To: design team
Subject: kick-off, two-wheel teaching robot with lit arms

Schools and coding clubs that buy from our catalogue already own BBC micro:bit cards. They want something that moves, and that pupils build themselves. We will make a two-wheel robot kit for that card, with two moving, lit arms. Plan for 3,000 kits a year.

**Card.** It measures 51.6 × 42 × 1.6 mm, with edge contacts at 1.27 mm pitch. It must slide out without tools, and its display and buttons must face the pupil.

**Size.** Our storage trays allow 190 mm long, 140 mm wide and 150 mm high, with the arms in any position. The built robot weighs 500 g at most.

**Driving.** At least 0.4 m/s on a table, and up a 10° plywood ramp. One hour per charge from a single 3.7 V lithium cell, which keeps shipping simple.

**Arms.** Each lifts 40 g at its tip and swings through at least 100°.

**Sensing.** It follows a dark line, notices obstacles and measures the distance ahead.

**Handling.** Pupils from ten years build it with screwdrivers and a small spanner, without soldering. A kit should survive 20 rebuilds. Pupils will grab the robot by its highest point, so 10 N there, in any direction, must not bend it. Edges must pass EN 71-1. Use is indoors and dry.

**Range.** A gripper and a lift will follow as separate tool sets. They must bolt to the same frame.

**Cost.** Parts and packing at most €35 a kit without the card, and at most €20,000 of one-off tooling for the whole product. Processes and suppliers are open.

The designer's answer:

The tooling budget shapes this robot as much as the loads do. At 500 g the whole machine weighs 4.9 N. On a 10° ramp it needs 4.9 × sin 10° = 0.85 N, plus about 0.15 N of rolling drag, so 1.0 N at the tyres. An arm needs 0.04 × 9.81 × 0.058 = 0.023 N m for its payload. The hard loads come from pupils: 10 N at the top, and screws that go in and out twenty times.

A moulded frame would need several large tools, and self-tapping screws wear plastic. I choose 2 mm 5052-H32 aluminium, cut by laser and bent, which needs almost no tooling. A tapped M3 hole in it has four turns of metal thread. The mould money then goes into the wheels, where sheet can't do the job.

**Two motors and two servos in 190 mm**

Two driven rear wheels and a ball caster at the nose steer by wheel speed alone. Four wheels would have to skid in every turn and would want more torque.

Each wheel gets a bought 1:48 gear motor. Laid level, it would reach 53.5 mm ahead of the axle, 17 mm into the bracket of the arm servos. Moving the servos forward would spend most of my spare length. So the motors lie on a 45° slope, cans up and forward, behind and above the servo block. The chassis follows that slope and then turns level into a deck. The expansion board stands on the slope on four 20 mm standoffs, with the cell beneath it, and this tilts the card's display toward a pupil behind the robot.

Each gearbox is clamped between a side plate and a tab folded down from the chassis. Two M3x25 screws pass through the plate and gearbox into the tab, so the motors become part of the frame. A peg and a strap hook on the gearbox locate it in the plate.

Cutting those tabs leaves a neck 12.4 mm wide in the chassis. A 10 N push at the top, in its worst direction, has a lever of 86 mm to it: 860 N mm over 12.4 × 2²/6 = 8.3 mm³ gives 104 MPa, against a yield near 190. The expansion board bridges the neck and helps, but I don't count on it.

The side plates turn inward at 44° ahead of the motors, meet on the centre plane and end in two feet. They arch over the servo block. The slanted faces carry spare M3 threads: two a side for the gripper and, above them, two a side for the lift, which would otherwise have no mounting on the frame. Each lift screw clamps with 500 N, so at a friction of 0.15 the four hold 4 × 500 × 0.15 = 300 N against sliding, far above a pupil's 10 N. How a push at the lift's top pries on them has yet to be worked out.

**Arms beside a narrow nose**

Linkages would add joints for pupils to lose, so each arm sits directly on a micro servo. Payload and the arm's own 14 g need about 0.027 N m; the servo is rated at 0.045 and stalls at 0.13. The price is that the servo shaft takes all the bending, and a pupil who forces an arm loads its small gears. That stays open: it needs metal gears or a slipping clutch.

The servos sit back to back in a folded bracket, hung from the deck on two 28 mm standoffs. A small plate clamps each horn to its arm with two M3 screws. These stand either side of the horn's blade, so the arm can't creep round.

The arms swing 120°. At the bottom the tip is about 3 mm above the floor. Inside the arms, the ribbon plugs pass the sensor board. I narrow that board to 40 mm there, which leaves 1.3 mm a side. It is tight, and a badly seated plug will show it.

**Wheels a pupil can pull off**

The wheels cover the motor screws, so they must come off by hand. The rim pushes onto the two flats of the shaft, where two ribs, each crushed by 0.05 mm, give the grip. At 6,000 rims a year an injection mould pays. The rim is chromed ABS, and two slides in the mould form the tyre's seat between its lips. The tyre is natural rubber, pressed in a mould with four tread sectors. Two ribs on the seat drive its beads.

At 66 mm diameter and 140 rpm the robot runs at 0.48 m/s. Running torque of 0.02 N m a wheel gives 2 × 0.02/0.033 = 1.2 N at the floor, against the 1.0 N needed.

**Power, sensing and leads**

The cell holds 1,800 mAh. At a working current of 1.5 A that is 1.2 h. With everything stalled the draw is 5.6 A, so the battery plug is a 10 A type, followed by a 7 A fuse. A boost converter gives the servos 5 V, and the motor bridge limits each motor to 1.1 A. One slide switch cuts the motors, the servos and all logic.

An ultrasonic board on the head measures distance. The sensor board on the feet carries the obstacle and line sensors. Motor leads, servo leads, ribbons and the sensor cable rise through a window in the deck; the head's lead loops over the board. All of them plug into the expansion board.

**Building it**

Motors and side plates go onto the chassis first, then the leg screws, the servo block, the head, the cell and the expansion board. The card slides into its socket. Arms, caster, sensor board and wheels follow. The caster's screw heads enter holes in the feet and locate the plate while the sensor board's screws are driven. The cell sits on hook-and-loop pads and has its own plug, so it can be changed.

Sheet parts are cut flat and most are bent, and screw holes close to a bend are drilled afterwards so that they stay round and in line. Free corners are rounded, mostly by 2 to 3 mm.

**Against the brief**

- Size: met. About 167 of 190 mm long with the arms level, about their longest reach, 123 of 140 mm over the tyres, 136 of 150 mm to the top of the head, above raised arms.
- Mass: met, 450 of 500 g.
- Card: met. It pulls out by hand and faces up and to the rear.
- Speed: met at the cell's nominal 3.7 V, 0.48 m/s against 0.4. The motors run straight off the cell, so at 3.0 V about 0.39 m/s is left, a miss: it needs a higher cut-off voltage or a faster motor, and the speed near the end of a charge is to be tested.
- Ramp: met on force, 1.2 N against 1.0 N. Speed on the ramp, grip, and balance on a hard start are to be tested. Full torque pushes with 3.0 N, so whether the nose lifts must be calculated first.
- One hour on 3.7 V: 1.2 h by calculation, to be tested.
- Arm payload and swing: met, 0.027 of 0.045 N m, and 120° against 100°.
- Sensing: to be tested. The sensor board is about 17 mm above the floor at the line sensors, so their reading distance needs proof; if it fails, they must hang lower. The wheels have no encoders, so a straight run without a line will drift.
- 10 N at the top: met by the sheet frame, 104 of about 190 MPa at the chassis neck. The soldered pins of the ultrasonic cans, where pupils will grab, are to be tested, and the cans propped if they bend.
- Tools: met. Every screw has a cross recess, a small 5 and 5.5 mm spanner turns the standoffs, 4.7 mm across flats, and the nuts, and boards and motor leads come soldered. Whether ten-year-olds manage the build is to be tested.
- Twenty rebuilds: to be tested, above all the screws' nylon locking patches and the rims' grip ribs. Such patches are commonly rated for about five removals, so the kit needs spare screws.
- EN 71-1 edges: to be tested. The sheet's cut edges, still square in the model, must be deburred.
- Gripper and lift: threads are provided for both; the fit of both sets, also beside raised arms, is to be tested once they exist.
- Kit cost and tooling: not costed; both need quotes before the moulds are ordered. The sheet frame and only two wheel moulds spare tooling, but cut and bent parts cost more apiece than moulded ones.

design.py (build123d, millimetres) builds the pieces and their assembly, and ends with product, the parts list, where each made piece names the folder of its shop programs. Its other words: bodies: what moves as one, the first standing still; joins: how the copies of a body hold; joints: a tree, each at 0 in the pose drawn; rolls: how it runs on the floor; cables: drawn only; order: each copy with the way it comes from, and how far; show: about six seconds of the product at work; slack: loose by nature, but captive; along: threaded on before the wire is fixed; yearly: how many are made in a year; spec: the ratings, loads, sizes and flows of such a product; drives: what moves each axis; tools: tool points with their payload. Part 1 of 2:

FILE: design.py
"""HelloBot: a two-wheel teaching robot for the micro:bit, with its two lit arms."""
import functools
import math
from collections import namedtuple

from build123d import *


# Frame sizes count from the middle of the axle: x to the rear, y to the right, z up.
LEFT, RIGHT = -1, 1
SIDES = (LEFT, RIGHT)
SHEET, BEND_R, BEND_K = 2, 2, 0.38
PCB = 1.6
SEAM = 0.25  # where the mouldings of a bought case meet
M3, M3_CLEAR, M3_BOARD, M2, M2_CLEAR = 3, 3.4, 3.2, 2, 2.4

# TT gear motor; lengths run from its shaft toward its can
GEARBOX_H, GEARBOX_T, GEARBOX_END, GEARBOX_LEN, GEARBOX_CORNER = 22.4, 18.8, 11.2, 25.7, 4.5
NECK_T, NECK_LEN, CAN_D, CAN_T, CAN_LEN, CAP_LEN = 17.2, 37, 20, 15.2, 47, 52
MOTOR_HOLE, MOTOR_HOLE_PITCH, PEG_AT, PEG_D, HOOK_AT = 20.6, 17.5, 11.3, 3.8, 31.5
SHAFT_D, SHAFT_FLATS, SHAFT_ROUND, SHAFT_LEN = 5.4, 3.7, 1.5, 9

# Chassis; "up" runs along the rear slope from the axle
SLOPE, REAR_UNDER, REAR_LOW, CHASSIS_HALF = 45, 13.5, -17.5, 30
DECK_TOP, DECK_NOSE, DECK_NOSE_HALF, DECK_SHOULDER = 46.5, -69, 7, -44.5
DECK_HOLE_Y, DECK_FRONT_X, DECK_REAR_X = 7.7, -59.2, -50.7
WINDOW_FRONT, WINDOW_REAR, WINDOW_FRONT_HALF, WINDOW_REAR_HALF = -43.5, -30, 16, 17.5
TAB_OUT, TAB_W, TAB_DEEP, TAB_RELIEF = 11.7, 10, 26, 2
POST_Y, POST_UP = 26.7, (-13.7, 45.2)
LONG_POST, SHORT_POST, POST_STUD, POST_AF = 28, 20, 6, 4.7

# Side plates; the arch is two arcs in the flat, both tangent to the round lobe
PLATE_IN = TAB_OUT + GEARBOX_T
LOBE_R, LOBE_HOLE, HOOK_WINDOW = 15, 12, 6
ARCH_TOP, ARCH_UNDER = (-52, -40), (-59, -31)
KNEE_X, KNEE_ANGLE = -43.2, 44
CHEEK_HOLES = ((-52, 27), (-80.5, 26))  # in the flat; they take the gripper's servo brackets
LIFT_HOLES = ((-50, 35), (-77, 31.5))  # in the flat, above the gripper's; they take the lift
LEG_SCREWS, LEG_EYE, LEG_EYE_D = ((-85.2, 15.3), (-95, 5)), (-102.8, -6.8), 5
FOOT_TOP, FOOT_OUT, FOOT_FRONT = -19.3, 21, -116.5
FOOT_HOLE_Y, FOOT_HOLE_X, FOOT_POCKET = 16.5, (-112, -101), 4.8

# Ball caster and its plate
CASTER_X, CASTER_SCREW_Y, CASTER_H, CUP_D, CUP_H, BALL_D = -106.5, 7.5, 14, 15, 11.5, 12
CASTER_TOP = FOOT_TOP - 2 * SHEET
CASTER_BAR, CASTER_TONGUE = 10, (22, 18.5)

# Head
FACE_X = -43.8
NECK_HALF, NECK_TOP, FORK_HALF, FORK_LOW, FORK_TOP, FORK_GAP_HALF, FORK_FLOOR = 10, 56, 16.8, 66, 75.8, 8.6, 63.2
HEAD_SCREW_Y, HEAD_SCREW_Z, HEAD_FOOT_HALF, HEAD_FOOT_FRONT = 12.8, 71.8, 14, -55
EYE_Y, EYE_Z, EYE_D, EYE_LEN = 14.6, 92.5, 16, 12.5
EYE_MOUTH, EYE_DEEP, EYE_CONE_D, MESH_SUNK, MESH_T = 13, 5.5, 7, 0.6, 0.3
NOSE_Z, NOSE_D, NOSE_DOTS, NOSE_DOT_D = 78.3, 8, (6.3, 10.3), 1
FACE_OUTLINE = ((6.6, 60), (6.6, 68), (16.8, 68), (16.8, 75.3), (23.2, 75.3), (25.8, 78), (25.8, 92.5), (23.6, 99), (22, 99), (22, 95), (6.8, 95), (6.8, 99.5))
HEAD_PORT_Z = 67

# SG90 micro servo; heights count from the underside of its ears
SERVO_X, SERVO_Z = -62, 0.3
SERVO_L, SERVO_W, SERVO_SHAFT_IN, SERVO_BELOW, SERVO_ABOVE, SERVO_HUMP = 22.6, 12, 5.9, 16, 6, 9
EAR_L, EAR_T, EAR_PITCH, SPLINE_D, SPLINE_TOP = 32.2, 2.5, 28, 4.8, 11.8
HORN_TOP, HORN_T, HORN_HUB_D, HORN_HUB_H, HORN_REACH = 13, 1.5, 7, 3.8, 14.5
SERVO_SEAMS = (-12, 3.2)
SERVO_MID = SERVO_L / 2 - SERVO_SHAFT_IN
EAR_HOLES = (SERVO_MID - EAR_PITCH / 2, SERVO_MID + EAR_PITCH / 2)

# Servo bracket
CRADLE_HALF, CRADLE_FRONT, CRADLE_REAR, CRADLE_LOW = 24.1, -74.5, -36.5, -6
CRADLE_WEB, CRADLE_NOTCH_HALF = (-65.5, -51), 14
CRADLE_TOP = DECK_TOP - SHEET - LONG_POST

# Arms; lengths run forward from the pivot
ARM_W, ARM_TAIL, ARM_WRIST, HAND_LEN, HAND_ANGLE = 15, 20.5, 49, 13.5, 57
FLANGE_ROOT, FLANGE_FLAT, FINGER_TIP, FINGER_W, FLANGE_HOLE = (8.5, 41), 6.5, 47, 3, (35, 2)
PIVOT_HOLE, HORN_HOLE_AT, CLAMP_Y = 4.8, 12, 3.6
CLAMP_W, CLAMP_TAIL, CLAMP_NOSE, HORN_PLAY = 14, -9, 17.2, 0.15
RIVET_AT, RIVET_HOLE, LAMP_WINDOW, LAMP_WINDOW_W, ARM_PORT_AT, LAMP_AT = 22.5, 4, (26.5, 40.5), 8, 29.7, 37
ARM_BOARD, ARM_PCB = (9.5, 47), 1.2  # thinner than the horn's blade, so that the clamp bears on the blade alone
PRONG_IN, PRONG_ROOT = CLAMP_Y + M3_BOARD / 2, HORN_REACH + 0.5  # the board's two prongs straddle the clamp screws, which clock it
ARM_LIFT = {LEFT: 11, RIGHT: 24}
ARM_RANGE = (-30, 90)  # of the servo's 180 degrees, what the floor and the side plate leave

# Wheels
TYRE_R, TYRE_W, TYRE_IN, TYRE_WALL, TYRE_SHOULDER = 33, 26, 35.3, 2.6, 3.5
TREAD_COUNT, TREAD_DEEP, TREAD_GROOVE, TREAD_RINGS = 30, 0.7, 0.8, (-2.6, 0, 2.6)
LIP_R, LIP_T, SEAT_R, RIM_WALL = 26, 2.2, 24, 1.7
LIP_LEAD = 0.6  # leads the beads over the inner lip
LIP_SUNK = 0.7  # the inner lip stands back from the heads of the motor screws
BEAD_W, BEAD_GRIP = 2.5, 1.2  # the beads are stretched by 2.5 % onto the seat
SEAT_KEY_W, SEAT_KEY_H = 2, 0.8  # two ribs across the seat drive the beads
SPOKES, SPOKE_FACE, SPOKE_T, SPOKE_TIP_HALF, SPOKE_ROOT_R, SPOKE_TURN = 5, 24, 2.6, 3.5, 10, 56
HUB_D, CAP_RING_R, CAP_R, CAP_TOP_R, DIMPLE_AT = 8.6, 9.3, 6.5, 3.8, 13
HUB_PLAY, CRUSH_W, CRUSH_H = 0.13, 0.6, 0.05  # the drafted bore closes on the tip of the shaft, which crushes a rib on each flat
HUB_END = PLATE_IN + SHAFT_ROUND - TYRE_IN
DRAFT, RIM_FILLET = 1, 0.5

# Sensor board, about its own origin on the centre line under the axle
SENSOR_WAIST = 20  # the arms' plugs and ribbons swing past here
SENSOR_OUTLINE = ((-95, 11), (-116, 11), (-116, 21), (-107, 21), (-96, SENSOR_WAIST), (-81, SENSOR_WAIST), (-73, 26.5), (-62, 26.5))
SENSOR_JACK_X = SENSOR_OUTLINE[-1][0] + 0.5
LINE_SENSOR, LINE_PEG_HALF, LINE_PEG_HOLE = (-87, 8.6), 1.9, 2.5  # TCRT5000 reflex sensors under the board

# Expansion board: x across, y up the slope
BOARD_HALF, BOARD_LOW, BOARD_HIGH, BOARD_CORNER = 35, -18.5, 57.5, 3.5
BOARD_UNDER = REAR_UNDER + SHEET + SHORT_POST
CARD_W, CARD_L, CARD_RISE, CARD_DEEP = 51.6, 42, 7.4, 7.5
SLOT_W, SLOT_UP, SLOT_L, SLOT_H = 57, 4, 12, 11.5
SONAR_PORT, MOTOR_PORT, ARM_PORT = (-31.5, 28), (25.8, 37.3), (15.5, 52.3)
SERVO_PORT, JACK_MOUTH = (30.7, 51.4), 42.5  # the servo header lies under the board
BATTERY_PORT = (15.5, -0.8)
CELL, CELL_UP, PAD = (42, 40, 10), 2.5, (30, 20, 2)  # 104042 pouch cell on a closed pair of pads

# Connectors: 8P8C modular, 2 x 3 IDC, JST XH and VH, 2.54 mm pins
PIN_PITCH, PIN_SIDE, XH_PITCH = 2.54, 0.64, 2.5
JACK, JACK_PLUG, JACK_DEEP, JACK_FLOOR = (15.3, 17.7, 13), (11.7, 21, 8), 13, 2
JACK_PEG_BACK, JACK_PEG_HALF, JACK_PEG_HOLE = 3 * PIN_PITCH, 2.25 * PIN_PITCH, 3.2
BOX, BOX_PLUG, BOX_FLOOR, BOX_KEY = (15.2, 8.8, 9), (12.2, 6, 10.4), 2.5, 3.8
CLIP_GAP, CLIP_T, CLIP_W = 1.2, 0.5, 4  # the strain relief holds the folded ribbon on its plug
XH4, XH4_PLUG, XH2, XH2_PLUG, XH_BACK = (12.4, 5.8, 7), (10.6, 4, 7.7), (7.4, 5.8, 7), (5.6, 4, 7.7), 2.2
VH_PITCH, VH_PIN, VH_HOLE, VH_PIN_LEN, VH_BACK, VH_RISE = 3.96, 1.14, 1.7, 7.7, 2, 3.7
VH3, VH3_PLUG = (11.8, 8.5, 7.7), (11.8, 7.2, 13.1)
SOCKET_FLOOR, PLUG_PLAY, CONTACT_GRIP = 1.5, 0.1, 0.04
SERVO_PLUG, SERVO_PIN, SERVO_BAR, SERVO_REACH = (7.6, 2.5, 14), 6, 2.5, 5.3
LEAD_D, RIBBON_D, POWER_D, CELL_LEAD_D, SONAR_D, PATCH_D = 1.1, 1.1, 1.4, 2, 1.4, 4

MIN_Z = (Align.CENTER, Align.CENTER, Align.MIN)
MAX_Z = (Align.CENTER, Align.CENTER, Align.MAX)


def sin(degrees):
    return math.sin(math.radians(degrees))


def cos(degrees):
    return math.cos(math.radians(degrees))


def tan(degrees):
    return math.tan(math.radians(degrees))


def both_sides(half, axis=0):
    """A closed outline from one half of it, mirrored in that coordinate."""
    return [*half, *((-a, b) if axis == 0 else (a, -b) for a, b in reversed(half))]


def near(vertices, *points):
    return [min(vertices, key=lambda v: math.dist((v.X, v.Y), p)) for p in points]


# ---------------------------------------------------------------- sheet metal
# A bend's line is the middle of its allowance; what lies left of start -> end is folded, up if the angle is positive.
Bend = namedtuple("Bend", "start end angle")


def allowance(angle):
    return math.radians(abs(angle)) * (BEND_R + BEND_K * SHEET)


def setback(angle, radius=BEND_R + SHEET):
    return radius * tan(abs(angle) / 2)


def bend_root(bend):
    """Where the bend begins: x along its line, y into the flange."""
    return Plane(origin=bend.start, x_dir=Vector(bend.end) - Vector(bend.start), z_dir=(0, 0, 1)).location * Pos(0, -allowance(bend.angle) / 2)


def bend_turn(bend, share=1.0):
    centre = SHEET + BEND_R if bend.angle > 0 else -BEND_R
    return Pos(0, 0, centre) * Rot(bend.angle * share, 0, 0) * Pos(0, 0, -centre)


def folded_place(bends, point):
    """Where a point of the flat's underside lies once the bends, listed from the base outward, are made."""
    place = Location()
    for bend in bends:
        root = bend_root(bend)
        local = (root.inverse() * Pos(*point)).position
        if local.Y > allowance(bend.angle) / 2 and 0 <= local.X <= math.dist(bend.start, bend.end):
            place = place * root * bend_turn(bend) * Pos(0, -allowance(bend.angle)) * root.inverse()
    return place * Pos(*point)


def fold(blank, bends):
    """The sheet-metal body of a blank: its flat panels and the rounds between them."""
    flat, solids = blank.faces()[0], []
    zones = [bend_root(b) * Face(Wire.make_polygon([(0, 0), (w := math.dist(b.start, b.end), 0), (w, allowance(b.angle)), (0, allowance(b.angle))])) for b in bends]
    for panel in Compound(flat.cut(*zones).faces()).faces():
        middle = tuple(panel.center())[:2]
        solids.append(folded_place(bends, middle) * Pos(*middle).inverse() * Solid.extrude(panel, (0, 0, SHEET)))
    for k, (bend, zone) in enumerate(zip(bends, zones)):
        root, width = bend_root(bend), math.dist(bend.start, bend.end)
        corners = [v for face in (flat & zone).faces() for v in (root.inverse() * face).vertices()]
        ends = [sorted(v.X for v in corners if abs(v.Y - y) < 1e-4) for y in (0, allowance(bend.angle))]
        section = lambda a, b, more=0: Wire.make_polygon([(a, 0, -more), (b, 0, -more), (b, 0, SHEET + more), (a, 0, SHEET + more)])
        axis = Axis((0, 0, SHEET + BEND_R if bend.angle > 0 else -BEND_R), (math.copysign(1, bend.angle), 0, 0))
        (a0, b0), (a1, b1) = ((row[0], row[-1]) for row in ends)
        if abs(a0 - a1) + abs(b0 - b1) < 1e-4:
            round_ = Solid.revolve(Face(section(a0, b0)), abs(bend.angle), axis)
        else:
            edges = Solid.make_loft([bend_turn(bend, f) * section(a0 + (a1 - a0) * f, b0 + (b1 - b0) * f, 0.5) for f in (0, 0.25, 0.5, 0.75, 1)])
            round_ = (Solid.revolve(Face(section(0, width)), abs(bend.angle), axis) & edges).solids()[0]
        middle = tuple((Vector(bend.start) + Vector(bend.end)) / 2)[:2]
        solids.append(folded_place(bends[:k], middle) * Pos(*middle).inverse() * root * round_)
    return solids[0].fuse(*solids[1:], tol=1e-4).clean()


def drilled(bends, points):
    """Places on the top face for holes that are drilled after bending."""
    return [folded_place(bends, p) * Pos(0, 0, SHEET) for p in points]


# ---------------------------------------------------------------- side plates
def on_motor(along, across=0):
    return (-along * cos(SLOPE) + across * sin(SLOPE), along * sin(SLOPE) + across * cos(SLOPE))


MOTOR_SCREWS = [on_motor(MOTOR_HOLE, s * MOTOR_HOLE_PITCH / 2) for s in SIDES]
KNEE_FLAT = KNEE_X + setback(KNEE_ANGLE) - allowance(KNEE_ANGLE) / 2
CHEEK_FLAT = PLATE_IN / sin(KNEE_ANGLE) - setback(KNEE_ANGLE) - setback(KNEE_ANGLE, BEND_R) + allowance(KNEE_ANGLE)
LEG_X = KNEE_X - PLATE_IN / tan(KNEE_ANGLE) - setback(KNEE_ANGLE, BEND_R)
LEG_SHIFT = KNEE_FLAT - CHEEK_FLAT - allowance(KNEE_ANGLE) / 2 - LEG_X
ANKLE = FOOT_TOP + BEND_R


def on_leg(x, z):
    return (x + LEG_SHIFT, z)


def on_foot(x, y):
    return (x + LEG_SHIFT, ANKLE - allowance(90) - (y - SHEET - BEND_R))


def bends_side_plate(side):
    ankle = ANKLE - allowance(90) / 2
    return [Bend((KNEE_FLAT, -40), (KNEE_FLAT, 45), side * KNEE_ANGLE),
            Bend((KNEE_FLAT - CHEEK_FLAT, -40), (KNEE_FLAT - CHEEK_FLAT, 45), -side * KNEE_ANGLE),
            Bend((-104, ankle), (-134, ankle), -side * 90)]


def holes_side_plate(side):
    """Drilled after bending: (place, diameter, tapped). The right leg takes the thread of the leg screws."""
    bends = bends_side_plate(side)
    return [*((p, M3, True) for p in drilled(bends, CHEEK_HOLES + LIFT_HOLES)),
            *((p, M3 if side == RIGHT else M3_CLEAR, side == RIGHT) for p in drilled(bends, [on_leg(*q) for q in LEG_SCREWS])),
            *((p, FOOT_POCKET, False) for p in drilled(bends, [on_foot(CASTER_X, CASTER_SCREW_Y)]))]


def blank_side_plate():
    top, under = Vector(ARCH_TOP), Vector(ARCH_UNDER)
    top_r, under_r = top.length + LOBE_R, under.length - LOBE_R
    toe, heel = (c.X - math.sqrt(r ** 2 - (ANKLE - c.Y) ** 2) for c, r in ((top, top_r), (under, under_r)))
    sole = on_foot(0, FOOT_OUT)[1]
    lobe_top, lobe_under = -top.normalized() * LOBE_R, under.normalized() * LOBE_R
    with BuildSketch() as blank:
        with BuildLine():
            ThreePointArc(lobe_top, top + (0, top_r), (toe, ANKLE))
            Polyline((toe, ANKLE), (toe, sole), (heel, sole), (heel, ANKLE))
            ThreePointArc((heel, ANKLE), under + (0, under_r), lobe_under)
            ThreePointArc(lobe_under, (0, -LOBE_R), lobe_top)
        make_face()
        fillet(near(blank.vertices(), (toe, sole), (heel, sole)), 2.5)
        Circle(LOBE_HOLE / 2, mode=Mode.SUBTRACT)
        with Locations(on_motor(PEG_AT)):
            Circle(PEG_D / 2 + 0.2, mode=Mode.SUBTRACT)
        with Locations(on_motor(HOOK_AT)):
            RectangleRounded(HOOK_WINDOW, HOOK_WINDOW, 0.5, rotation=-SLOPE, mode=Mode.SUBTRACT)
        with Locations(*MOTOR_SCREWS, *(on_foot(x, FOOT_HOLE_Y) for x in FOOT_HOLE_X)):
            Circle(M3_CLEAR / 2, mode=Mode.SUBTRACT)
        with Locations(on_leg(*LEG_EYE)):
            Circle(LEG_EYE_D / 2, mode=Mode.SUBTRACT)
    return blank.sketch


def sheet_piece(blank, bends, holes):
    body = fold(blank, bends)
    with BuildPart() as piece:
        add(body)
        for place, diameter, _ in holes:
            with Locations(place):
                Cylinder(diameter / 2, SHEET, align=MAX_Z, mode=Mode.SUBTRACT)
    return piece.part


def make_left_side_plate():
    return sheet_piece(blank_side_plate(), bends_side_plate(LEFT), holes_side_plate(LEFT))


def make_right_side_plate():
    return sheet_piece(blank_side_plate(), bends_side_plate(RIGHT), holes_side_plate(RIGHT))


# ---------------------------------------------------------------- chassis
REAR_TOP = REAR_UNDER + SHEET
RIDGE_UP = (DECK_TOP - REAR_TOP * cos(SLOPE)) / sin(SLOPE)
RIDGE_X = on_motor(RIDGE_UP, REAR_TOP)[0]
RIDGE_FLAT = RIDGE_UP - setback(SLOPE) + allowance(SLOPE) / 2
TAB_ROOT = TAB_OUT - setback(90)
POSTS = [(s * POST_Y, up) for up in POST_UP for s in SIDES]


def on_deck(x, y):
    return (y, RIDGE_FLAT + allowance(SLOPE) / 2 + RIDGE_X - setback(SLOPE) - x)


def on_tab(deep):
    return TAB_ROOT + allowance(90) + deep - BEND_R


def bends_chassis():
    line, low, high = TAB_ROOT + allowance(90) / 2, MOTOR_HOLE - TAB_W / 2 - 1, MOTOR_HOLE + TAB_W / 2 + 1
    return [Bend((-CHASSIS_HALF - 1, RIDGE_FLAT), (CHASSIS_HALF + 1, RIDGE_FLAT), -SLOPE),
            Bend((-line, low), (-line, high), -90), Bend((line, high), (line, low), -90)]


def holes_chassis():
    tabs = [(s * on_tab(REAR_UNDER + k * MOTOR_HOLE_PITCH / 2), MOTOR_HOLE) for s in SIDES for k in SIDES]
    head = [on_deck(DECK_REAR_X, s * DECK_HOLE_Y) for s in SIDES]
    return [(p, M3, True) for p in drilled(bends_chassis(), [*POSTS, *head, *tabs])]


def blank_chassis():
    notch_low, notch_high = MOTOR_HOLE - TAB_W / 2 - TAB_RELIEF, MOTOR_HOLE + TAB_W / 2 + TAB_RELIEF
    tab_low, tab_high, tab_end, relief = MOTOR_HOLE - TAB_W / 2, MOTOR_HOLE + TAB_W / 2, on_tab(TAB_DEEP), TAB_ROOT - 1.5
    shoulder, nose = on_deck(DECK_SHOULDER, CHASSIS_HALF), on_deck(DECK_NOSE, DECK_NOSE_HALF)
    half = [(CHASSIS_HALF, REAR_LOW), (CHASSIS_HALF, notch_low), (relief, notch_low), (relief, tab_low), (tab_end, tab_low),
            (tab_end, tab_high), (relief, tab_high), (relief, notch_high), (CHASSIS_HALF, notch_high), shoulder, nose]
    with BuildSketch() as window:
        Polygon(*both_sides([on_deck(WINDOW_REAR, WINDOW_REAR_HALF), on_deck(WINDOW_FRONT, WINDOW_FRONT_HALF)]), align=None)
        fillet(window.vertices(), 2.5)
    with BuildSketch() as blank:
        Polygon(*both_sides(half), align=None)
        for radius, corners in ((5, (1, 8)), (3, (0, 9, 10)), (2, (4, 5)), (0.8, (2, 3, 6, 7))):
            fillet(near(blank.vertices(), *both_sides([half[k] for k in corners])), radius)
        add(window.sketch, mode=Mode.SUBTRACT)
        with Locations(*(on_deck(DECK_FRONT_X, s * DECK_HOLE_Y) for s in SIDES)):
            Circle(M3_CLEAR / 2, mode=Mode.SUBTRACT)
    return blank.sketch


def make_chassis():
    return sheet_piece(blank_chassis(), bends_chassis(), holes_chassis())


# ---------------------------------------------------------------- head bracket
NECK_ROOT = DECK_TOP + setback(90)


def on_head_foot(x, y):
    return (y, NECK_ROOT - allowance(90) - (FACE_X - setback(90) - x))


def bends_head_bracket():
    line = NECK_ROOT - allowance(90) / 2
    return [Bend((HEAD_FOOT_HALF + 1, line), (-HEAD_FOOT_HALF - 1, line), 90)]


def holes_head_bracket():
    return [(p, M3_CLEAR, False) for p in drilled(bends_head_bracket(), [on_head_foot(DECK_REAR_X, s * DECK_HOLE_Y) for s in SIDES])]


def blank_head_bracket():
    toe, heel = on_head_foot(HEAD_FOOT_FRONT, 0)[1], NECK_ROOT - allowance(90) - 1
    half = [(HEAD_FOOT_HALF, toe), (HEAD_FOOT_HALF, heel), (NECK_HALF, heel), (NECK_HALF, NECK_TOP), (FORK_HALF, FORK_LOW),
            (FORK_HALF, FORK_TOP), (FORK_GAP_HALF, FORK_TOP), (FORK_GAP_HALF, FORK_FLOOR)]
    with BuildSketch() as blank:
        Polygon(*both_sides(half), align=None)
        for radius, corners in ((3, (3, 4, 5, 6, 7)), (2, (0, 1)), (1, (2,))):
            fillet(near(blank.vertices(), *both_sides([half[k] for k in corners])), radius)
        with Locations(*((s * HEAD_SCREW_Y, HEAD_SCREW_Z) for s in SIDES)):
            Circle(M3_CLEAR / 2, mode=Mode.SUBTRACT)
    return blank.sketch


def make_head_bracket():
    return sheet_piece(blank_head_bracket(), bends_head_bracket(), holes_head_bracket())


# ---------------------------------------------------------------- servo bracket
def on_cradle_wall(z):
    return CRADLE_HALF - setback(90) + allowance(90) + CRADLE_TOP - setback(90) - z


def bends_servo_bracket():
    line = CRADLE_HALF - setback(90) + allowance(90) / 2
    return [Bend((CRADLE_FRONT - 1, line), (CRADLE_REAR + 1, line), -90), Bend((CRADLE_REAR + 1, -line), (CRADLE_FRONT - 1, -line), -90)]


def holes_servo_bracket():
    bends = bends_servo_bracket()
    return [*((p, M3, True) for p in drilled(bends, [(DECK_FRONT_X, s * DECK_HOLE_Y) for s in SIDES])),
            *((p, M2, True) for p in drilled(bends, [(SERVO_X + x, s * on_cradle_wall(SERVO_Z)) for x in EAR_HOLES for s in SIDES]))]


def blank_servo_bracket():
    edge, seat = on_cradle_wall(CRADLE_LOW), on_cradle_wall(SERVO_Z + SERVO_W / 2 + 0.2)
    front, rear = (SERVO_X + SERVO_MID + s * (SERVO_L / 2 + 0.15) for s in SIDES)
    half = [(CRADLE_WEB[1], CRADLE_NOTCH_HALF), (CRADLE_REAR, CRADLE_NOTCH_HALF), (CRADLE_REAR, edge), (rear, edge), (rear, seat),
            (front, seat), (front, edge), (CRADLE_FRONT, edge), (CRADLE_FRONT, CRADLE_NOTCH_HALF), (CRADLE_WEB[0], CRADLE_NOTCH_HALF)]
    with BuildSketch() as blank:
        Polygon(*both_sides(half, 1), align=None)
        for radius, corners in ((2, (0, 1, 2, 7, 8, 9)), (0.5, (3, 4, 5, 6))):
            fillet(near(blank.vertices(), *both_sides([half[k] for k in corners], 1)), radius)
    return blank.sketch


def make_servo_bracket():
    return sheet_piece(blank_servo_bracket(), bends_servo_bracket(), holes_servo_bracket())


# ---------------------------------------------------------------- arms
def bends_arm(side):
    line, ends = ARM_W / 2 + 0.1 + allowance(90) / 2, (FLANGE_ROOT[0] - 1, FINGER_TIP + 1)[::side]
    return [Bend((ARM_WRIST, ARM_W / 2 + 0.05), (ARM_WRIST, -ARM_W / 2 - 0.05), -HAND_ANGLE), Bend((ends[0], side * line), (ends[1], side * line), -90)]


def holes_arm(side):
    bends = bends_arm(side)
    return [*((p, M3, True) for p in drilled(bends, [(HORN_HOLE_AT, s * CLAMP_Y) for s in SIDES])),
            *((p, M2, False) for p in drilled(bends, [(s * HORN_HOLE_AT, 0) for s in SIDES]))]


def blank_arm(side):
    edge, root = ARM_W / 2, ARM_W / 2 + 0.1 + allowance(90)
    rim, tip = root + FLANGE_FLAT, ARM_WRIST + HAND_LEN
    outline = [(-ARM_TAIL, -edge), (tip, -edge), (tip, edge), (FLANGE_ROOT[1], edge), (FLANGE_ROOT[1], root + 1.5), (FINGER_TIP, rim - FINGER_W),
               (FINGER_TIP, rim), (FLANGE_ROOT[0], rim), (FLANGE_ROOT[0], edge), (-ARM_TAIL, edge)]
    with BuildSketch() as blank:
        Polygon(*outline, align=None)
        for radius, corners in ((2.5, (0, 1, 2, 7, 9)), (1.4, (4, 5, 6))):
            fillet(near(blank.vertices(), *(outline[k] for k in corners)), radius)
        Circle(PIVOT_HOLE / 2, mode=Mode.SUBTRACT)
        with Locations((RIVET_AT, 0)):
            Circle(RIVET_HOLE / 2, mode=Mode.SUBTRACT)
        with Locations((sum(LAMP_WINDOW) / 2, 0)):
            RectangleRounded(LAMP_WINDOW[1] - LAMP_WINDOW[0], LAMP_WINDOW_W, 0.5, mode=Mode.SUBTRACT)
        with Locations((FLANGE_HOLE[0], root + FLANGE_FLAT / 2 + 0.3)):
            Circle(FLANGE_HOLE[1] / 2, mode=Mode.SUBTRACT)
        if side == LEFT:
            mirror(about=Plane.XZ, mode=Mode.REPLACE)
    return blank.sketch


def make_left_arm():
    return sheet_piece(blank_arm(LEFT), bends_arm(LEFT), holes_arm(LEFT))


def make_right_arm():
    return sheet_piece(blank_arm(RIGHT), bends_arm(RIGHT), holes_arm(RIGHT))


def horn_blade():
    with BuildSketch() as blade:
        Polygon(*both_sides(both_sides([(HORN_HUB_D / 4, -3), (HORN_HOLE_AT - 2, -2), (HORN_REACH, -1.8)], 1)), align=None)
        fillet([v for v in blade.vertices() if abs(v.X) > HORN_REACH - 0.1], 1.5)
    return blade.sketch


def blank_horn_clamp():
    # It slips over the horn's hub; its screws stand on either side of one blade and squeeze it on the arm
    with BuildSketch() as blank:
        with Locations(((CLAMP_TAIL + CLAMP_NOSE) / 2, 0)):
            RectangleRounded(CLAMP_NOSE - CLAMP_TAIL, CLAMP_W, 2)
        Circle(HORN_HUB_D / 2 + HORN_PLAY, mode=Mode.SUBTRACT)
        with Locations(*((HORN_HOLE_AT, s * CLAMP_Y) for s in SIDES)):
            Circle(M3_BOARD / 2, mode=Mode.SUBTRACT)
    return blank.sketch


def make_horn_clamp():
    blank = blank_horn_clamp()
    with BuildPart() as clamp:
        extrude(blank, SHEET)
    return clamp.part


# ---------------------------------------------------------------- caster plate
def holes_caster_plate():
    return [(Pos(FOOT_HOLE_X[0], s * FOOT_HOLE_Y, SHEET), M3, True) for s in SIDES]


def blank_caster_plate():
    bar, end = FOOT_FRONT + CASTER_BAR, FOOT_FRONT + CASTER_TONGUE[1]
    half = [(end, CASTER_TONGUE[0] / 2), (bar, CASTER_TONGUE[0] / 2 + 3), (bar, FOOT_OUT), (FOOT_FRONT, FOOT_OUT)]
    with BuildSketch() as blank:
        Polygon(*both_sides(half, 1), align=None)
        fillet(blank.vertices(), 2.5)
        with Locations(*((CASTER_X, s * CASTER_SCREW_Y) for s in SIDES)):
            Circle(M2_CLEAR / 2, mode=Mode.SUBTRACT)
    return blank.sketch


def make_caster_plate():
    blank = blank_caster_plate()
    with BuildPart() as plate:
        extrude(blank, SHEET)
        with Locations(*(place for place, _, _ in holes_caster_plate())):
            Hole(M3 / 2)
    return plate.part


# ---------------------------------------------------------------- wheels
BARREL_R = SEAT_R - RIM_WALL
SPOKE_BACK = SPOKE_FACE - SPOKE_T


def shaft_section(less=0.0):
    with BuildSketch() as section:
        Circle((SHAFT_D - less) / 2)
        Rectangle(SHAFT_D, SHAFT_FLATS - less, mode=Mode.INTERSECT)
    return section.sketch


def rim_windows():
    """The five openings between the spokes, wider toward the outer face."""
    half = 180 / SPOKES
    tip = BARREL_R - 0.6
    spread = half - math.degrees(math.asin(SPOKE_TIP_HALF / tip))
    with BuildSketch(Plane.XY.offset(SPOKE_BACK)) as window:
        with BuildLine():
            Polyline((tip * cos(spread), tip * sin(spread)), (SPOKE_ROOT_R - 1.2, 0), (tip * cos(spread), -tip * sin(spread)))
            RadiusArc((tip * cos(spread), -tip * sin(spread)), (tip * cos(spread), tip * sin(spread)), -tip)
        make_face()
        fillet(window.vertices().sort_by(Axis.X)[0], 4)
        fillet(window.vertices().group_by(Axis.X)[-1], 0.8)
    with BuildPart() as opening:
        extrude(window.sketch, SPOKE_T, taper=-5)
    return [Rot(0, 0, half * (2 * k + 1)) * opening.part for k in range(SPOKES)]


@functools.cache
def make_rim():
    """z = 0 is the inner side of the wheel. The hub grips the gear motor's 5.4 mm shaft on its 3.7 mm flats."""
    hollow = SPOKE_FACE - 1.1  # the cap is cored from behind
    hub_top = HUB_D / 2 + (hollow - HUB_END) * tan(DRAFT * 0.6)
    windows, bore, mouth = rim_windows(), shaft_section(-HUB_PLAY), shaft_section(-0.7)
    with BuildPart() as rim:
        with BuildSketch(Plane.XZ) as section:
            with BuildLine():
                Polyline((0, HUB_END), (HUB_D / 2 - 0.4, HUB_END), (HUB_D / 2, HUB_END + 0.4), (hub_top, hollow), (CAP_R - 1, hollow), (CAP_R + 0.3, SPOKE_BACK), (BARREL_R - 0.2, SPOKE_BACK),
                         (BARREL_R + 0.2, LIP_SUNK + 0.8), (BARREL_R + 1, LIP_SUNK), (LIP_R - LIP_LEAD, LIP_SUNK), (LIP_R, LIP_SUNK + LIP_LEAD),
                         (LIP_R, LIP_T - 0.1), (SEAT_R, LIP_T), (SEAT_R, TYRE_W - LIP_T),
                         (LIP_R, TYRE_W - LIP_T + 0.1), (LIP_R, TYRE_W), (LIP_R - 1.3, TYRE_W), (LIP_R - 1.8, TYRE_W - 0.5), (BARREL_R + 0.7, TYRE_W - 0.5),
                         (BARREL_R, SPOKE_FACE), (CAP_RING_R + 0.4, SPOKE_FACE), (CAP_RING_R, SPOKE_FACE + 0.6), (CAP_RING_R - 0.8, SPOKE_FACE + 0.6),
                         (CAP_R + 1, SPOKE_FACE - 0.4), (CAP_R, SPOKE_FACE - 0.4))
                RadiusArc((CAP_R, SPOKE_FACE - 0.4), (CAP_TOP_R, SPOKE_FACE + 1.3), -3.2)
                Polyline((CAP_TOP_R, SPOKE_FACE + 1.3), (0, SPOKE_FACE + 1.3), (0, HUB_END))
            make_face()
            fillet(near(section.sketch_local.vertices(), (hub_top, hollow), (CAP_R - 1, hollow), (BARREL_R - 0.2, SPOKE_BACK), (CAP_R + 1, SPOKE_FACE - 0.4), (CAP_R, SPOKE_FACE - 0.4),
                        (BARREL_R, SPOKE_FACE), (CAP_RING_R + 0.4, SPOKE_FACE)), RIM_FILLET)
        revolve(axis=Axis.Z)
        add(windows, mode=Mode.SUBTRACT)
        with BuildSketch(Plane.XY.offset(LIP_T / 2)):
            with PolarLocations(SEAT_R + SEAT_KEY_H / 2 - 0.1, 2):
                Trapezoid(SEAT_KEY_W, SEAT_KEY_H + 0.2, 85, rotation=-90)
        extrude(amount=TYRE_W - LIP_T)
        with Locations((0, 0, SPOKE_FACE)):
            with PolarLocations(DIMPLE_AT, SPOKES):
                Cone(0.4, 0.6, 0.6, align=MAX_Z, mode=Mode.SUBTRACT)
        with BuildSketch(Plane.XY.offset(hollow + 0.1)):  # a rib behind each spoke
            with PolarLocations((HUB_D / 2 + BARREL_R) / 2 - 0.2, SPOKES):
                Rectangle(BARREL_R - HUB_D / 2 + 1.2, 0.6 * RIM_WALL)
        extrude(amount=-5.5, taper=DRAFT)
        extrude(Pos(0, 0, HUB_END) * bore, SPOKE_FACE - 0.4 - HUB_END, taper=DRAFT / 2, mode=Mode.SUBTRACT)
        extrude(Pos(0, 0, HUB_END) * mouth, 0.9, taper=30, mode=Mode.SUBTRACT)
        with BuildSketch(Plane.YZ):
            flat = SHAFT_FLATS / 2
            Polygon((flat + 0.3, HUB_END + 0.7), (flat - CRUSH_H, HUB_END + 2), (flat - CRUSH_H, SPOKE_FACE), (flat + 0.3, SPOKE_FACE), align=None)
            mirror(about=Plane.YZ)
        extrude(amount=CRUSH_W / 2, both=True)
    return rim.part


def tyre_section():
    """The cut through the tyre, about its middle plane."""
    half, bead, seat = TYRE_W / 2, TYRE_W / 2 - LIP_T, SEAT_R - BEAD_GRIP / 2
    inner = [(seat, bead - BEAD_W), (LIP_R + 0.8, bead - BEAD_W), (LIP_R + 1.8, half - TYRE_WALL), (TYRE_R - TYRE_WALL, half - TYRE_WALL)]
    half_outline = [(TYRE_R, half), (LIP_R + 0.1, half), (LIP_R + 0.1, bead + 0.1), (seat, bead), *inner]
    with BuildSketch(Plane.XZ) as section:
        Polygon(*both_sides(half_outline, 1), align=None)
        fillet(section.vertices().group_by(Axis.X)[-1], TYRE_SHOULDER)
        fillet(section.vertices().filter_by(lambda v: abs(v.X - TYRE_R + TYRE_WALL) < 1e-6), 1.6)
    return section.sketch


@functools.cache
def tread_grooves():
    """The tread: three rings with slanted cuts between them, and on each side a row of hooked grooves with notches over the shoulder."""
    floor, pitch, half = TYRE_R - TREAD_DEEP, 360 / TREAD_COUNT, TYRE_W / 2
    with BuildPart() as hook:
        with BuildSketch(Plane.YZ.offset(floor)):
            g = TREAD_GROOVE / 2
            Polygon((-2.1 - g, 3.9), (-2.1 + g, 3.9), (-1.4 + g, 6.4 - g), (1.2 + g, 6.4 - g), (2 + g, half), (2 - g, half),
                    (1.3 - g, 6.4 + g), (-1.3 - g, 6.4 + g), align=None)
        extrude(amount=TREAD_DEEP + 0.5)
    with BuildPart() as slant:
        with BuildSketch(Plane.YZ.offset(floor + 0.1)):
            Polygon((-1 - g, 0), (-1 + g, 0), (1 + g, TREAD_RINGS[-1]), (1 - g, TREAD_RINGS[-1]), align=None)
        extrude(amount=TREAD_DEEP + 0.5)
    with BuildPart() as notch:
        with BuildSketch(Plane.XZ):
            Polygon((TYRE_R + 0.5, half - 5), (floor, half - 4), (TYRE_R - 2.6, half - 0.4), (TYRE_R - 2.6, half + 0.5), (TYRE_R + 0.5, half + 0.5), align=None)
        extrude(amount=TREAD_GROOVE / 2, both=True)
    with BuildPart() as rings:
        with BuildSketch(Plane.XZ):
            with Locations(*((TYRE_R, z) for z in TREAD_RINGS)):
                Rectangle(2 * TREAD_DEEP, TREAD_GROOVE)
        revolve(axis=Axis.Z)
    row = [hook.part, Rot(0, 0, -0.05 * pitch) * notch.part, Rot(0, 0, -0.38 * pitch) * notch.part]
    side = [*(Rot(0, 0, k * pitch) * groove for k in range(TREAD_COUNT) for groove in row), *(Rot(0, 0, (k + 0.5) * pitch) * slant.part for k in range(0, TREAD_COUNT, 2))]
    return [*rings.part.solids(), *(Rot(flip, 0, 0) * groove for flip in (0, 180) for groove in side)]


@functools.cache
def make_tyre():
    section, grooves = tyre_section(), tread_grooves()
    with BuildPart() as tyre:
        revolve(section, Axis.Z)
        add(grooves, mode=Mode.SUBTRACT)
        Box(2 * (SEAT_R + SEAT_KEY_H), SEAT_KEY_W, TYRE_W, mode=Mode.SUBTRACT)
    return tyre.part


# ---------------------------------------------------------------- circuit boards
def outline_sonar_board():
    with BuildSketch() as outline:
        Polygon(*both_sides(FACE_OUTLINE), align=None)
        fillet(outline.vertices(), 0.6)
    return outline.sketch


def outline_sensor_board():
    with BuildSketch() as outline:
        Polygon(*both_sides(SENSOR_OUTLINE[::-1], 1), align=None)
        fillet(outline.vertices(), 1.5)
    return outline.sketch


def outline_expansion_board():
    with BuildSketch() as outline:
        with Locations((0, (BOARD_LOW + BOARD_HIGH) / 2)):
            Rectangle(2 * BOARD_HALF, BOARD_HIGH - BOARD_LOW)
        fillet(outline.vertices(), BOARD_CORNER)
    return outline.sketch


def outline_arm_board():
    half = [(PRONG_ROOT, PRONG_IN), (ARM_BOARD[0], PRONG_IN), (ARM_BOARD[0], ARM_W / 2), (ARM_BOARD[1], ARM_W / 2)]
    with BuildSketch() as outline:
        Polygon(*both_sides(half[::-1], 1), align=None)
        for radius, corners in ((1.5, (0, 3)), (0.8, (1, 2))):
            fillet(near(outline.vertices(), *both_sides([half[k] for k in corners], 1)), radius)
    return outline.sketch


SONAR_HOLES = [*((s * HEAD_SCREW_Y, HEAD_SCREW_Z, M3_BOARD) for s in SIDES), (0, NOSE_Z, NOSE_D), *((s * y, NOSE_Z, NOSE_DOT_D) for y in NOSE_DOTS for s in SIDES)]
SENSOR_HOLES = [(FOOT_HOLE_X[0], s * FOOT_HOLE_Y, M3_BOARD) for s in SIDES]
EXPANSION_HOLES = [(*p, M3_BOARD) for p in POSTS]
ARM_BOARD_HOLES = [(RIVET_AT, 0, M3_BOARD)]
SENSOR_PEGS = [*((SENSOR_JACK_X - JACK_PEG_BACK, s * JACK_PEG_HALF, JACK_PEG_HOLE) for s in SIDES),
               *((LINE_SENSOR[0] + k * LINE_PEG_HALF, s * LINE_SENSOR[1], LINE_PEG_HOLE) for s in SIDES for k in SIDES)]
EXPANSION_PEGS = [*((s * JACK_PEG_HALF, JACK_MOUTH - JACK_PEG_BACK, JACK_PEG_HOLE) for s in SIDES),
                  *((BATTERY_PORT[0] + k * VH_PITCH, BATTERY_PORT[1], VH_HOLE) for k in (-1, 0, 1))]


def bare_board(outline, holes, thickness=PCB):
    with BuildPart() as board:
        extrude(outline, thickness, dir=(0, 0, 1))
        for x, y, diameter in holes:
            with Locations((x, y, thickness)):
                Hole(diameter / 2)
    return board.part


def make_sonar_board():
    return bare_board(outline_sonar_board(), SONAR_HOLES)


def make_sensor_board():
    return bare_board(outline_sensor_board(), SENSOR_HOLES + SENSOR_PEGS)


def make_expansion_board():
    return bare_board(outline_expansion_board(), EXPANSION_HOLES + EXPANSION_PEGS)


def make_arm_board():
    return bare_board(outline_arm_board(), ARM_BOARD_HOLES, ARM_PCB)


# ---------------------------------------------------------------- bought drives
def can_section(diameter, flats):
    with BuildSketch() as section:
        Circle(diameter / 2)
        Rectangle(diameter, flats, mode=Mode.INTERSECT)
    return section.sketch


def across_motor(along):
    return Plane(origin=(along, 0, -GEARBOX_T / 2), x_dir=(0, 1, 0), z_dir=(1, 0, 0))


def make_gearbox():
    """z = 0 is the face on the side plate; x runs from the shaft to the can."""
    neck = can_section(GEARBOX_H, NECK_T)
    with BuildPart() as case:
        with BuildSketch() as side:
            with Locations(((GEARBOX_LEN - GEARBOX_END) / 2, 0)):
                Rectangle(GEARBOX_LEN + GEARBOX_END, GEARBOX_H)
            fillet(side.vertices().group_by(Axis.X)[0], GEARBOX_CORNER)
        extrude(amount=-GEARBOX_T)
        with BuildSketch(across_motor(GEARBOX_LEN)):
            add(neck)
        extrude(amount=NECK_LEN - GEARBOX_LEN)
        with BuildSketch(Plane.XY.offset(-GEARBOX_T / 2)):
            with Locations((NECK_LEN, 0)):
                Rectangle(2 * (NECK_LEN + GEARBOX_END + SEAM), GEARBOX_H + 2 * SEAM)
                RectangleRounded(2 * (NECK_LEN + GEARBOX_END - SEAM), GEARBOX_H - 2 * SEAM, GEARBOX_CORNER - SEAM, mode=Mode.SUBTRACT)
        extrude(amount=SEAM / 2, both=True, mode=Mode.SUBTRACT)
        with Locations((-GEARBOX_END - 2.5, 0, -GEARBOX_T / 2)):
            Box(5, 5, 2.5)
            Cylinder(1.4, 2.5, mode=Mode.SUBTRACT)
        Cylinder(3.6, 0.8, align=MIN_Z)
        with Locations((PEG_AT, 0)):
            Cylinder(PEG_D / 2, 1.8, align=MIN_Z)
        with Locations((HOOK_AT, 0, (NECK_T - GEARBOX_T) / 2)):  # hook for the can's strap
            Box(2, 5, 3, align=MIN_Z)
        with Locations(*((MOTOR_HOLE, s * MOTOR_HOLE_PITCH / 2) for s in SIDES)):
            Hole(M3_BOARD / 2)
        with Locations((0, 0, 0.8)):
            Cylinder(SHAFT_D / 2 + 0.05, GEARBOX_T - 0.5, align=MAX_Z, mode=Mode.SUBTRACT)
        with Locations((0, 0, -1.4)):
            Cylinder(9.8, 2.7, align=MAX_Z, mode=Mode.SUBTRACT)
    return case.part


def make_motor_can():
    section = can_section(CAN_D, CAN_T)
    with BuildPart() as can:
        with BuildSketch(across_motor(NECK_LEN)):
            add(section)
        extrude(amount=CAN_LEN - NECK_LEN)
    return can.part


def make_motor_cap():
    section = can_section(CAN_D, CAN_T)
    with BuildPart() as cap:
        with BuildSketch(across_motor(CAN_LEN)):
            add(section)
        extrude(amount=CAP_LEN - CAN_LEN)
        fillet(cap.faces().sort_by(Axis.X)[-1].edges(), 1)
        with BuildSketch(across_motor(CAP_LEN)):
            Circle(3)
        extrude(amount=1.5)
    return cap.part


def make_motor_shaft():
    flats = shaft_section()
    with BuildPart() as shaft:
        with Locations((0, 0, SHAFT_ROUND)):
            Cylinder(SHAFT_D / 2, SHAFT_ROUND + GEARBOX_T - 1.4, align=MAX_Z)
        with Locations((0, 0, -1.5)):  # output gear
            Cylinder(9.5, 2.5, align=MAX_Z)
        with BuildSketch(Plane.XY.offset(SHAFT_ROUND)):
            add(flats)
        extrude(amount=SHAFT_LEN - SHAFT_ROUND)
        chamfer(shaft.faces().sort_by(Axis.Z)[-1].edges(), 0.3)
    return shaft.part


def make_servo_case():
    """z = 0 is the underside of the ears; the output stands on the z axis."""
    with BuildPart() as case:
        with BuildSketch(Plane.XY.offset(-SERVO_BELOW)):
            with Locations((SERVO_MID, 0)):
                RectangleRounded(SERVO_L, SERVO_W, 0.8)
        extrude(amount=SERVO_BELOW + SERVO_ABOVE)
        with BuildSketch(*(Plane.XY.offset(z) for z in SERVO_SEAMS)):
            with Locations((SERVO_MID, 0)):
                Rectangle(SERVO_L + 2 * SEAM, SERVO_W + 2 * SEAM)
                RectangleRounded(SERVO_L - 2 * SEAM, SERVO_W - 2 * SEAM, 0.8 - SEAM, mode=Mode.SUBTRACT)
        extrude(amount=SEAM, mode=Mode.SUBTRACT)
        with BuildSketch():
            with Locations((SERVO_MID, 0)):
                RectangleRounded(EAR_L, SERVO_W, 0.8)
            with Locations(*((x, 0) for x in EAR_HOLES)):
                Circle(M2 / 2 + 0.1, mode=Mode.SUBTRACT)
        extrude(amount=EAR_T)
        with BuildSketch(Plane.XY.offset(SERVO_ABOVE)):
            Circle(SERVO_SHAFT_IN - 0.2)
            with Locations((SERVO_SHAFT_IN, 0)):
                Circle(2.6)
        extrude(amount=SERVO_HUMP - SERVO_ABOVE)
        with Locations((0, 0, SERVO_HUMP)):
            Cylinder(SPLINE_D / 2 + 0.05, SERVO_HUMP - 1, align=MAX_Z, mode=Mode.SUBTRACT)
        with Locations((0, 0, SERVO_HUMP - 1)):
            Cylinder(4.9, 3.2, align=MAX_Z, mode=Mode.SUBTRACT)
    return case.part

def spline_section():
    with BuildSketch() as section:  # 20 teeth
        Polygon(*(((SPLINE_D / 2 - 0.25 * (k % 2)) * cos(9 * k), (SPLINE_D / 2 - 0.25 * (k % 2)) * sin(9 * k)) for k in range(40)), align=None)
    return section.sketch


def make_servo_shaft():
    spline = spline_section()
    with BuildPart() as shaft:
        with Locations((0, 0, SERVO_HUMP + 0.2)):
            Cylinder(SPLINE_D / 2, SERVO_HUMP - 1, align=MAX_Z)
        with Locations((0, 0, SERVO_HUMP - 1.1)):  # output gear
            Cylinder(4.7, 3, align=MAX_Z)
        with BuildSketch(Plane.XY.offset(SERVO_HUMP + 0.2)):
            add(spline)
        extrude(amount=SPLINE_TOP - SERVO_HUMP - 0.2)
        with Locations((0, 0, SPLINE_TOP)):
            Hole(M2 / 2, 5)
    return shaft.part


def make_servo_horn():
    """z = 0 is the face on the arm."""
    spline, blade = spline_section(), horn_blade()
    with BuildPart() as horn:
        with BuildSketch():
            add(blade)
            with Locations(*((s * x, 0) for x in (HORN_HOLE_AT - 6, HORN_HOLE_AT - 3, HORN_HOLE_AT) for s in SIDES)):
                Circle(0.6, mode=Mode.SUBTRACT)
        extrude(amount=-HORN_T)
        Cylinder(HORN_HUB_D / 2, HORN_HUB_H, align=MAX_Z)
        with BuildSketch(Plane.XY.offset(SPLINE_TOP - HORN_TOP)):
            add(spline)
        extrude(amount=-HORN_HUB_H, mode=Mode.SUBTRACT)
        Hole(M2 / 2 + 0.1)
    return horn.part


BALL_DOWN = CASTER_H - BALL_D / 2


def make_caster_cup():
    with BuildPart() as cup:
        Cylinder(CUP_D / 2, CUP_H, align=MAX_Z)
        chamfer(cup.edges().sort_by(Axis.Z)[0], 1.5)
        with BuildSketch():
            SlotCenterToCenter(2 * CASTER_SCREW_Y, 4.8, rotation=90)
        extrude(amount=-BALL_DOWN)
        with Locations((0, 0, -BALL_DOWN)):
            Sphere(BALL_D / 2 + 0.04, mode=Mode.SUBTRACT)
        with Locations((0, 0, -4.2)):
            with PolarLocations(CUP_D / 2 - 1.5, 2, start_angle=215):
                Box(5, 2.6, 4, mode=Mode.SUBTRACT)
        with Locations(*((0, s * CASTER_SCREW_Y) for s in SIDES)):
            Hole(M2 / 2, 6)
    return cup.part


def make_caster_ball():
    with BuildPart() as ball:
        Sphere(BALL_D / 2)
    return ball.part


# ---------------------------------------------------------------- bought fasteners
@functools.cache
def pan_screw(d, length):
    head, high = {M3: (5.6, 2.4), M2: (4, 1.6)}[d]  # ISO 7045
    with BuildPart() as screw:
        with BuildSketch(Plane.XZ):
            with BuildLine():
                Polyline((0, high), (0, -length), (0.38 * d, -length), (d / 2, 0.12 * d - length), (d / 2, 0), (head / 2, 0), (head / 2, 0.45 * high))
                RadiusArc((head / 2, 0.45 * high), (0.25 * head, high), -0.4 * head)
                Line((0.25 * head, high), (0, high))
            make_face()
        revolve(axis=Axis.Z)
        for plane in (Plane.XZ, Plane.YZ):
            with BuildSketch(plane):
                Polygon(*both_sides([(0.1 * head, 0.3 * high), (0.3 * head, high)]), align=None)
            extrude(amount=0.12 * d, both=True, mode=Mode.SUBTRACT)
    return screw.part


@functools.cache
def make_head_nut():
    flats, high = 5.5, 2.4  # ISO 4032
    with BuildPart() as nut:
        with BuildSketch():
            RegularPolygon(flats / 2, 6, major_radius=False)
            Circle(M3 / 2, mode=Mode.SUBTRACT)
        extrude(amount=high)
        with BuildSketch(Plane.XZ):
            Polygon((0, 0), (flats / 2, 0), (flats * 0.6, high / 6), (flats * 0.6, high * 5 / 6), (flats / 2, high), (0, high), align=None)
        revolve(axis=Axis.Z, mode=Mode.INTERSECT)
    return nut.part


def standoff(length):
    with BuildPart() as post:
        with BuildSketch():
            RegularPolygon(POST_AF / 2, 6, major_radius=False)
        extrude(amount=length)
        Cylinder(M3 / 2, POST_STUD, align=MAX_Z)
        chamfer(post.faces().sort_by(Axis.Z)[0].edges(), 0.3)
        with Locations((0, 0, length)):
            Hole(M3 / 2, POST_STUD + 1)
    return post.part


def make_push_rivet():
    """Its shoulder sits in the arm, and its split legs snap behind the arm board and draw it tight."""
    grip, barb, shank = SHEET + ARM_PCB - CONTACT_GRIP, RIVET_HOLE / 2 - 0.05, M3_BOARD / 2 - 0.05
    with BuildPart() as rivet:
        with BuildSketch(Plane.XZ):
            with BuildLine():
                Polyline((0, 1.3), (0, -grip - 2.4), (1.1, -grip - 2.4), (barb, -grip - 0.3), (barb, -grip), (shank, -grip),
                         (shank, 0.3 - SHEET), (barb, 0.6 - SHEET), (barb, 0), (3.25, 0), (3.25, 0.5))
                RadiusArc((3.25, 0.5), (0, 1.3), -7.1)
            make_face()
        revolve(axis=Axis.Z)
        with Locations((0, 0, -0.3)):
            Box(1.2, 5, grip + 3, align=MAX_Z, mode=Mode.SUBTRACT)
    return rivet.part


# ---------------------------------------------------------------- bought electrics
def make_transducer():
    """A can with rolled edges; the cone that sends or hears stands on its floor, behind the mesh."""
    with BuildPart() as can:
        Cylinder(EYE_D / 2, EYE_LEN, align=MIN_Z)
        fillet(can.edges().filter_by(GeomType.CIRCLE), 0.9)
        with Locations((0, 0, EYE_LEN)):
            CounterBoreHole(EYE_MOUTH / 2 - 0.4, EYE_MOUTH / 2, MESH_SUNK + MESH_T, EYE_DEEP)
        with Locations((0, 0, EYE_LEN - EYE_DEEP)):
            Cone(1, EYE_CONE_D / 2, 1.5, align=MIN_Z)
    return can.part


def make_transducer_mesh():
    with BuildPart() as mesh:
        with BuildSketch():
            Circle(EYE_MOUTH / 2)
            with Locations(*(p for p in GridLocations(1.1, 1.1, 11, 11).local_locations if p.position.length < EYE_MOUTH / 2 - 0.8)):
                Rectangle(0.6, 0.6, mode=Mode.SUBTRACT)
        extrude(amount=MESH_T)
    return mesh.part


def make_battery():
    with BuildPart() as cell:
        Box(*CELL, align=MIN_Z)
        fillet(cell.edges().filter_by(Axis.X), 3)
    return cell.part


def make_battery_pad():
    with BuildPart() as pad:
        with BuildSketch():
            RectangleRounded(*PAD[:2], 2)
        extrude(amount=PAD[2])
    return pad.part


def make_card():
    """The micro:bit, from its contact edge; lamps and buttons are on top."""
    with BuildPart() as card:
        with BuildSketch():
            with Locations((0, CARD_L / 2)):
                RectangleRounded(CARD_W, CARD_L, 3)
            with Locations(*((x, CARD_DEEP) for x in (-21.5, -11.4, 0, 11.4, 21.5))):
                Circle(2, mode=Mode.SUBTRACT)
        extrude(amount=PCB)
        with Locations((0, 22, PCB)):
            with GridLocations(4, 4, 5, 5):
                Box(0.9, 1.7, 0.6, align=MIN_Z)
            with GridLocations(40, 0, 2, 1):
                Box(6, 6, 3, align=MIN_Z)
                Cylinder(1.7, 4.2, align=MIN_Z)
        for x, y, size in ((0, 39.5, (7.5, 5.5, 2.7)), (-18.5, 38, (8, 7.5, 5)), (-9.5, 38.5, (4.5, 4.5, 2)), (14, 29, (6, 6, 0.9)), (-12, 26, (5, 5, 0.9))):
            with Locations((x, y)):  # USB socket, battery socket, reset button, processor, USB chip
                Box(*size, align=MAX_Z)
    return card.part


def make_card_socket():
    """Right-angle socket for the micro:bit's edge: 1.27 mm pitch, 1.6 mm card."""
    with BuildPart() as socket:
        with Locations((0, SLOT_L / 2)):
            Box(SLOT_W, SLOT_L, SLOT_H, align=MIN_Z)
        chamfer(socket.edges().filter_by(Axis.X).group_by(Axis.Z)[-1], 1)
        with Locations((0, SLOT_L - CARD_DEEP / 2, CARD_RISE + PCB / 2)):
            Box(CARD_W + 0.4, CARD_DEEP, PCB - CONTACT_GRIP, mode=Mode.SUBTRACT)
        chamfer(socket.faces().sort_by(Axis.Y)[-1].inner_wires()[0].edges(), 0.6)
    return socket.part


def make_jack():
    """Tab-up 8P8C jack: its mouth is at y = 0 and faces +y, with the latch away from the board."""
    with BuildPart() as jack:
        with Locations((0, -JACK[1] / 2)):
            Box(*JACK, align=MIN_Z)
        with Locations((0, -JACK_DEEP / 2, JACK_FLOOR)):
            Box(JACK_PLUG[0] + PLUG_PLAY, JACK_DEEP, JACK_PLUG[2] + PLUG_PLAY, align=MIN_Z, mode=Mode.SUBTRACT)
            Box(6.2, JACK_DEEP, JACK_PLUG[2] + 2, align=MIN_Z, mode=Mode.SUBTRACT)
        with Locations(*((s * JACK_PEG_HALF, -JACK_PEG_BACK) for s in SIDES)):
            Cylinder(JACK_PEG_HOLE / 2 - 0.1, PCB + 1, align=MAX_Z)
    return jack.part


def make_jack_plug():
    with BuildPart() as plug:
        with Locations((0, JACK_PLUG[1] / 2)):
            Box(*JACK_PLUG, align=MIN_Z)
        chamfer(plug.faces().sort_by(Axis.Y)[0].edges(), 0.5)
        with BuildSketch(Plane.YZ):
            Polygon((2, JACK_PLUG[2]), (4, JACK_PLUG[2]), (17, JACK_PLUG[2] + 1.1), (17, JACK_PLUG[2] + 1.9), (3, JACK_PLUG[2] + 0.8), align=None)
        extrude(amount=2.9, both=True)
    return plug.part


def shroud(size, plug, floor, key):
    """An upright socket on z = 0, with a keyway in its +y wall."""
    with BuildPart() as socket:
        Box(*size, align=MIN_Z)
        with Locations((0, 0, floor)):
            Box(plug[0] + PLUG_PLAY, plug[1] + PLUG_PLAY, size[2], align=MIN_Z, mode=Mode.SUBTRACT)
        chamfer(socket.faces().sort_by(Axis.Z)[-1].inner_wires()[0].edges(), 0.3)
        with Locations((0, size[1] / 2, floor + 1)):
            Box(key + 0.2, size[1] - plug[1], size[2], align=MIN_Z, mode=Mode.SUBTRACT)
    return socket.part


def keyed_plug(size, key, grip):
    with BuildPart() as plug:
        Box(*size, align=MIN_Z)
        chamfer(plug.faces().sort_by(Axis.Z)[0].edges(), 0.3)
        with Locations((0, size[1] / 2, 1.2)):
            Box(key, 1.4, size[2] - 1.2, align=MIN_Z)
        with Locations((0, 0, size[2])):
            Box(size[0] + grip, size[1], 0.7, align=MAX_Z)
    return plug.part


def make_ribbon_plug():
    body = keyed_plug(BOX_PLUG, BOX_KEY, 0.6)
    with BuildPart() as plug:
        add(body)
        with Locations((0, 0, BOX_PLUG[2])):
            Box(BOX_PLUG[0], CLIP_W, CLIP_GAP + CLIP_T, align=MIN_Z)
            Box(BOX_PLUG[0] - 2 * CLIP_T, CLIP_W, CLIP_GAP, align=MIN_Z, mode=Mode.SUBTRACT)
    return plug.part


def make_battery_socket():
    """JST VH header: the pins point along +z from the front of their wafer, under the tongue for the plug's latch."""
    top = VH3[1] - VH_RISE
    with BuildPart() as header:
        with Locations((0, VH3[1] / 2 - VH_RISE)):
            Box(*VH3, align=MAX_Z)
        with GridLocations(VH_PITCH, 0, 3, 1):
            Box(VH_PIN, VH_PIN, VH_PIN_LEN, align=MIN_Z)
        chamfer(header.edges().group_by(Axis.Z)[-1], 0.3)
        with Locations((0, top - 0.5)):
            Box(2 * VH_PITCH, 1, VH_PIN_LEN - 2, align=MIN_Z)
    return header.part


def make_battery_plug():
    top, latch, tail = VH3_PLUG[1] / 2, VH3[1] - VH_RISE + PLUG_PLAY, VH3_PLUG[2] - 1
    with BuildPart() as plug:
        Box(*VH3_PLUG, align=MIN_Z)
        chamfer(plug.faces().sort_by(Axis.Z)[0].edges(), 0.3)
        with GridLocations(VH_PITCH, 0, 3, 1):
            Box(VH_PIN - CONTACT_GRIP, VH_PIN - CONTACT_GRIP, VH_PIN_LEN + 1, align=MIN_Z, mode=Mode.SUBTRACT)
        with BuildSketch(Plane.YZ):
            Polygon((latch, 1), (latch + 1, 1.6), (latch + 1, tail), (latch, tail), (latch, VH_PIN_LEN), (top, VH_PIN_LEN),
                    (top, VH_PIN_LEN - 1.2), (latch, VH_PIN_LEN - 1.2), align=None)
        extrude(amount=VH_PITCH / 2, both=True)
    return plug.part


def make_servo_header():
    """Two rows of three angled pins; they point along +z, from the front of their bar."""
    with BuildPart() as header:
        Box(3 * PIN_PITCH, 2 * PIN_PITCH, SERVO_BAR, align=MAX_Z)
        with GridLocations(PIN_PITCH, PIN_PITCH, 3, 2):
            Box(PIN_SIDE, PIN_SIDE, SERVO_PIN, align=MIN_Z)
        for s in SIDES:
            row, back = s * PIN_PITCH / 2, s * PIN_PITCH / 2 - SERVO_REACH
            with Locations(*((k * PIN_PITCH, row - PIN_SIDE / 2, back) for k in (-1, 0, 1))):
                Box(PIN_SIDE, PIN_SIDE, -back, align=(Align.CENTER, Align.MIN, Align.MIN))
                Box(PIN_SIDE, PIN_PITCH - row + PIN_SIDE / 2, PIN_SIDE, align=(Align.CENTER, Align.MIN, Align.CENTER))
    return header.part
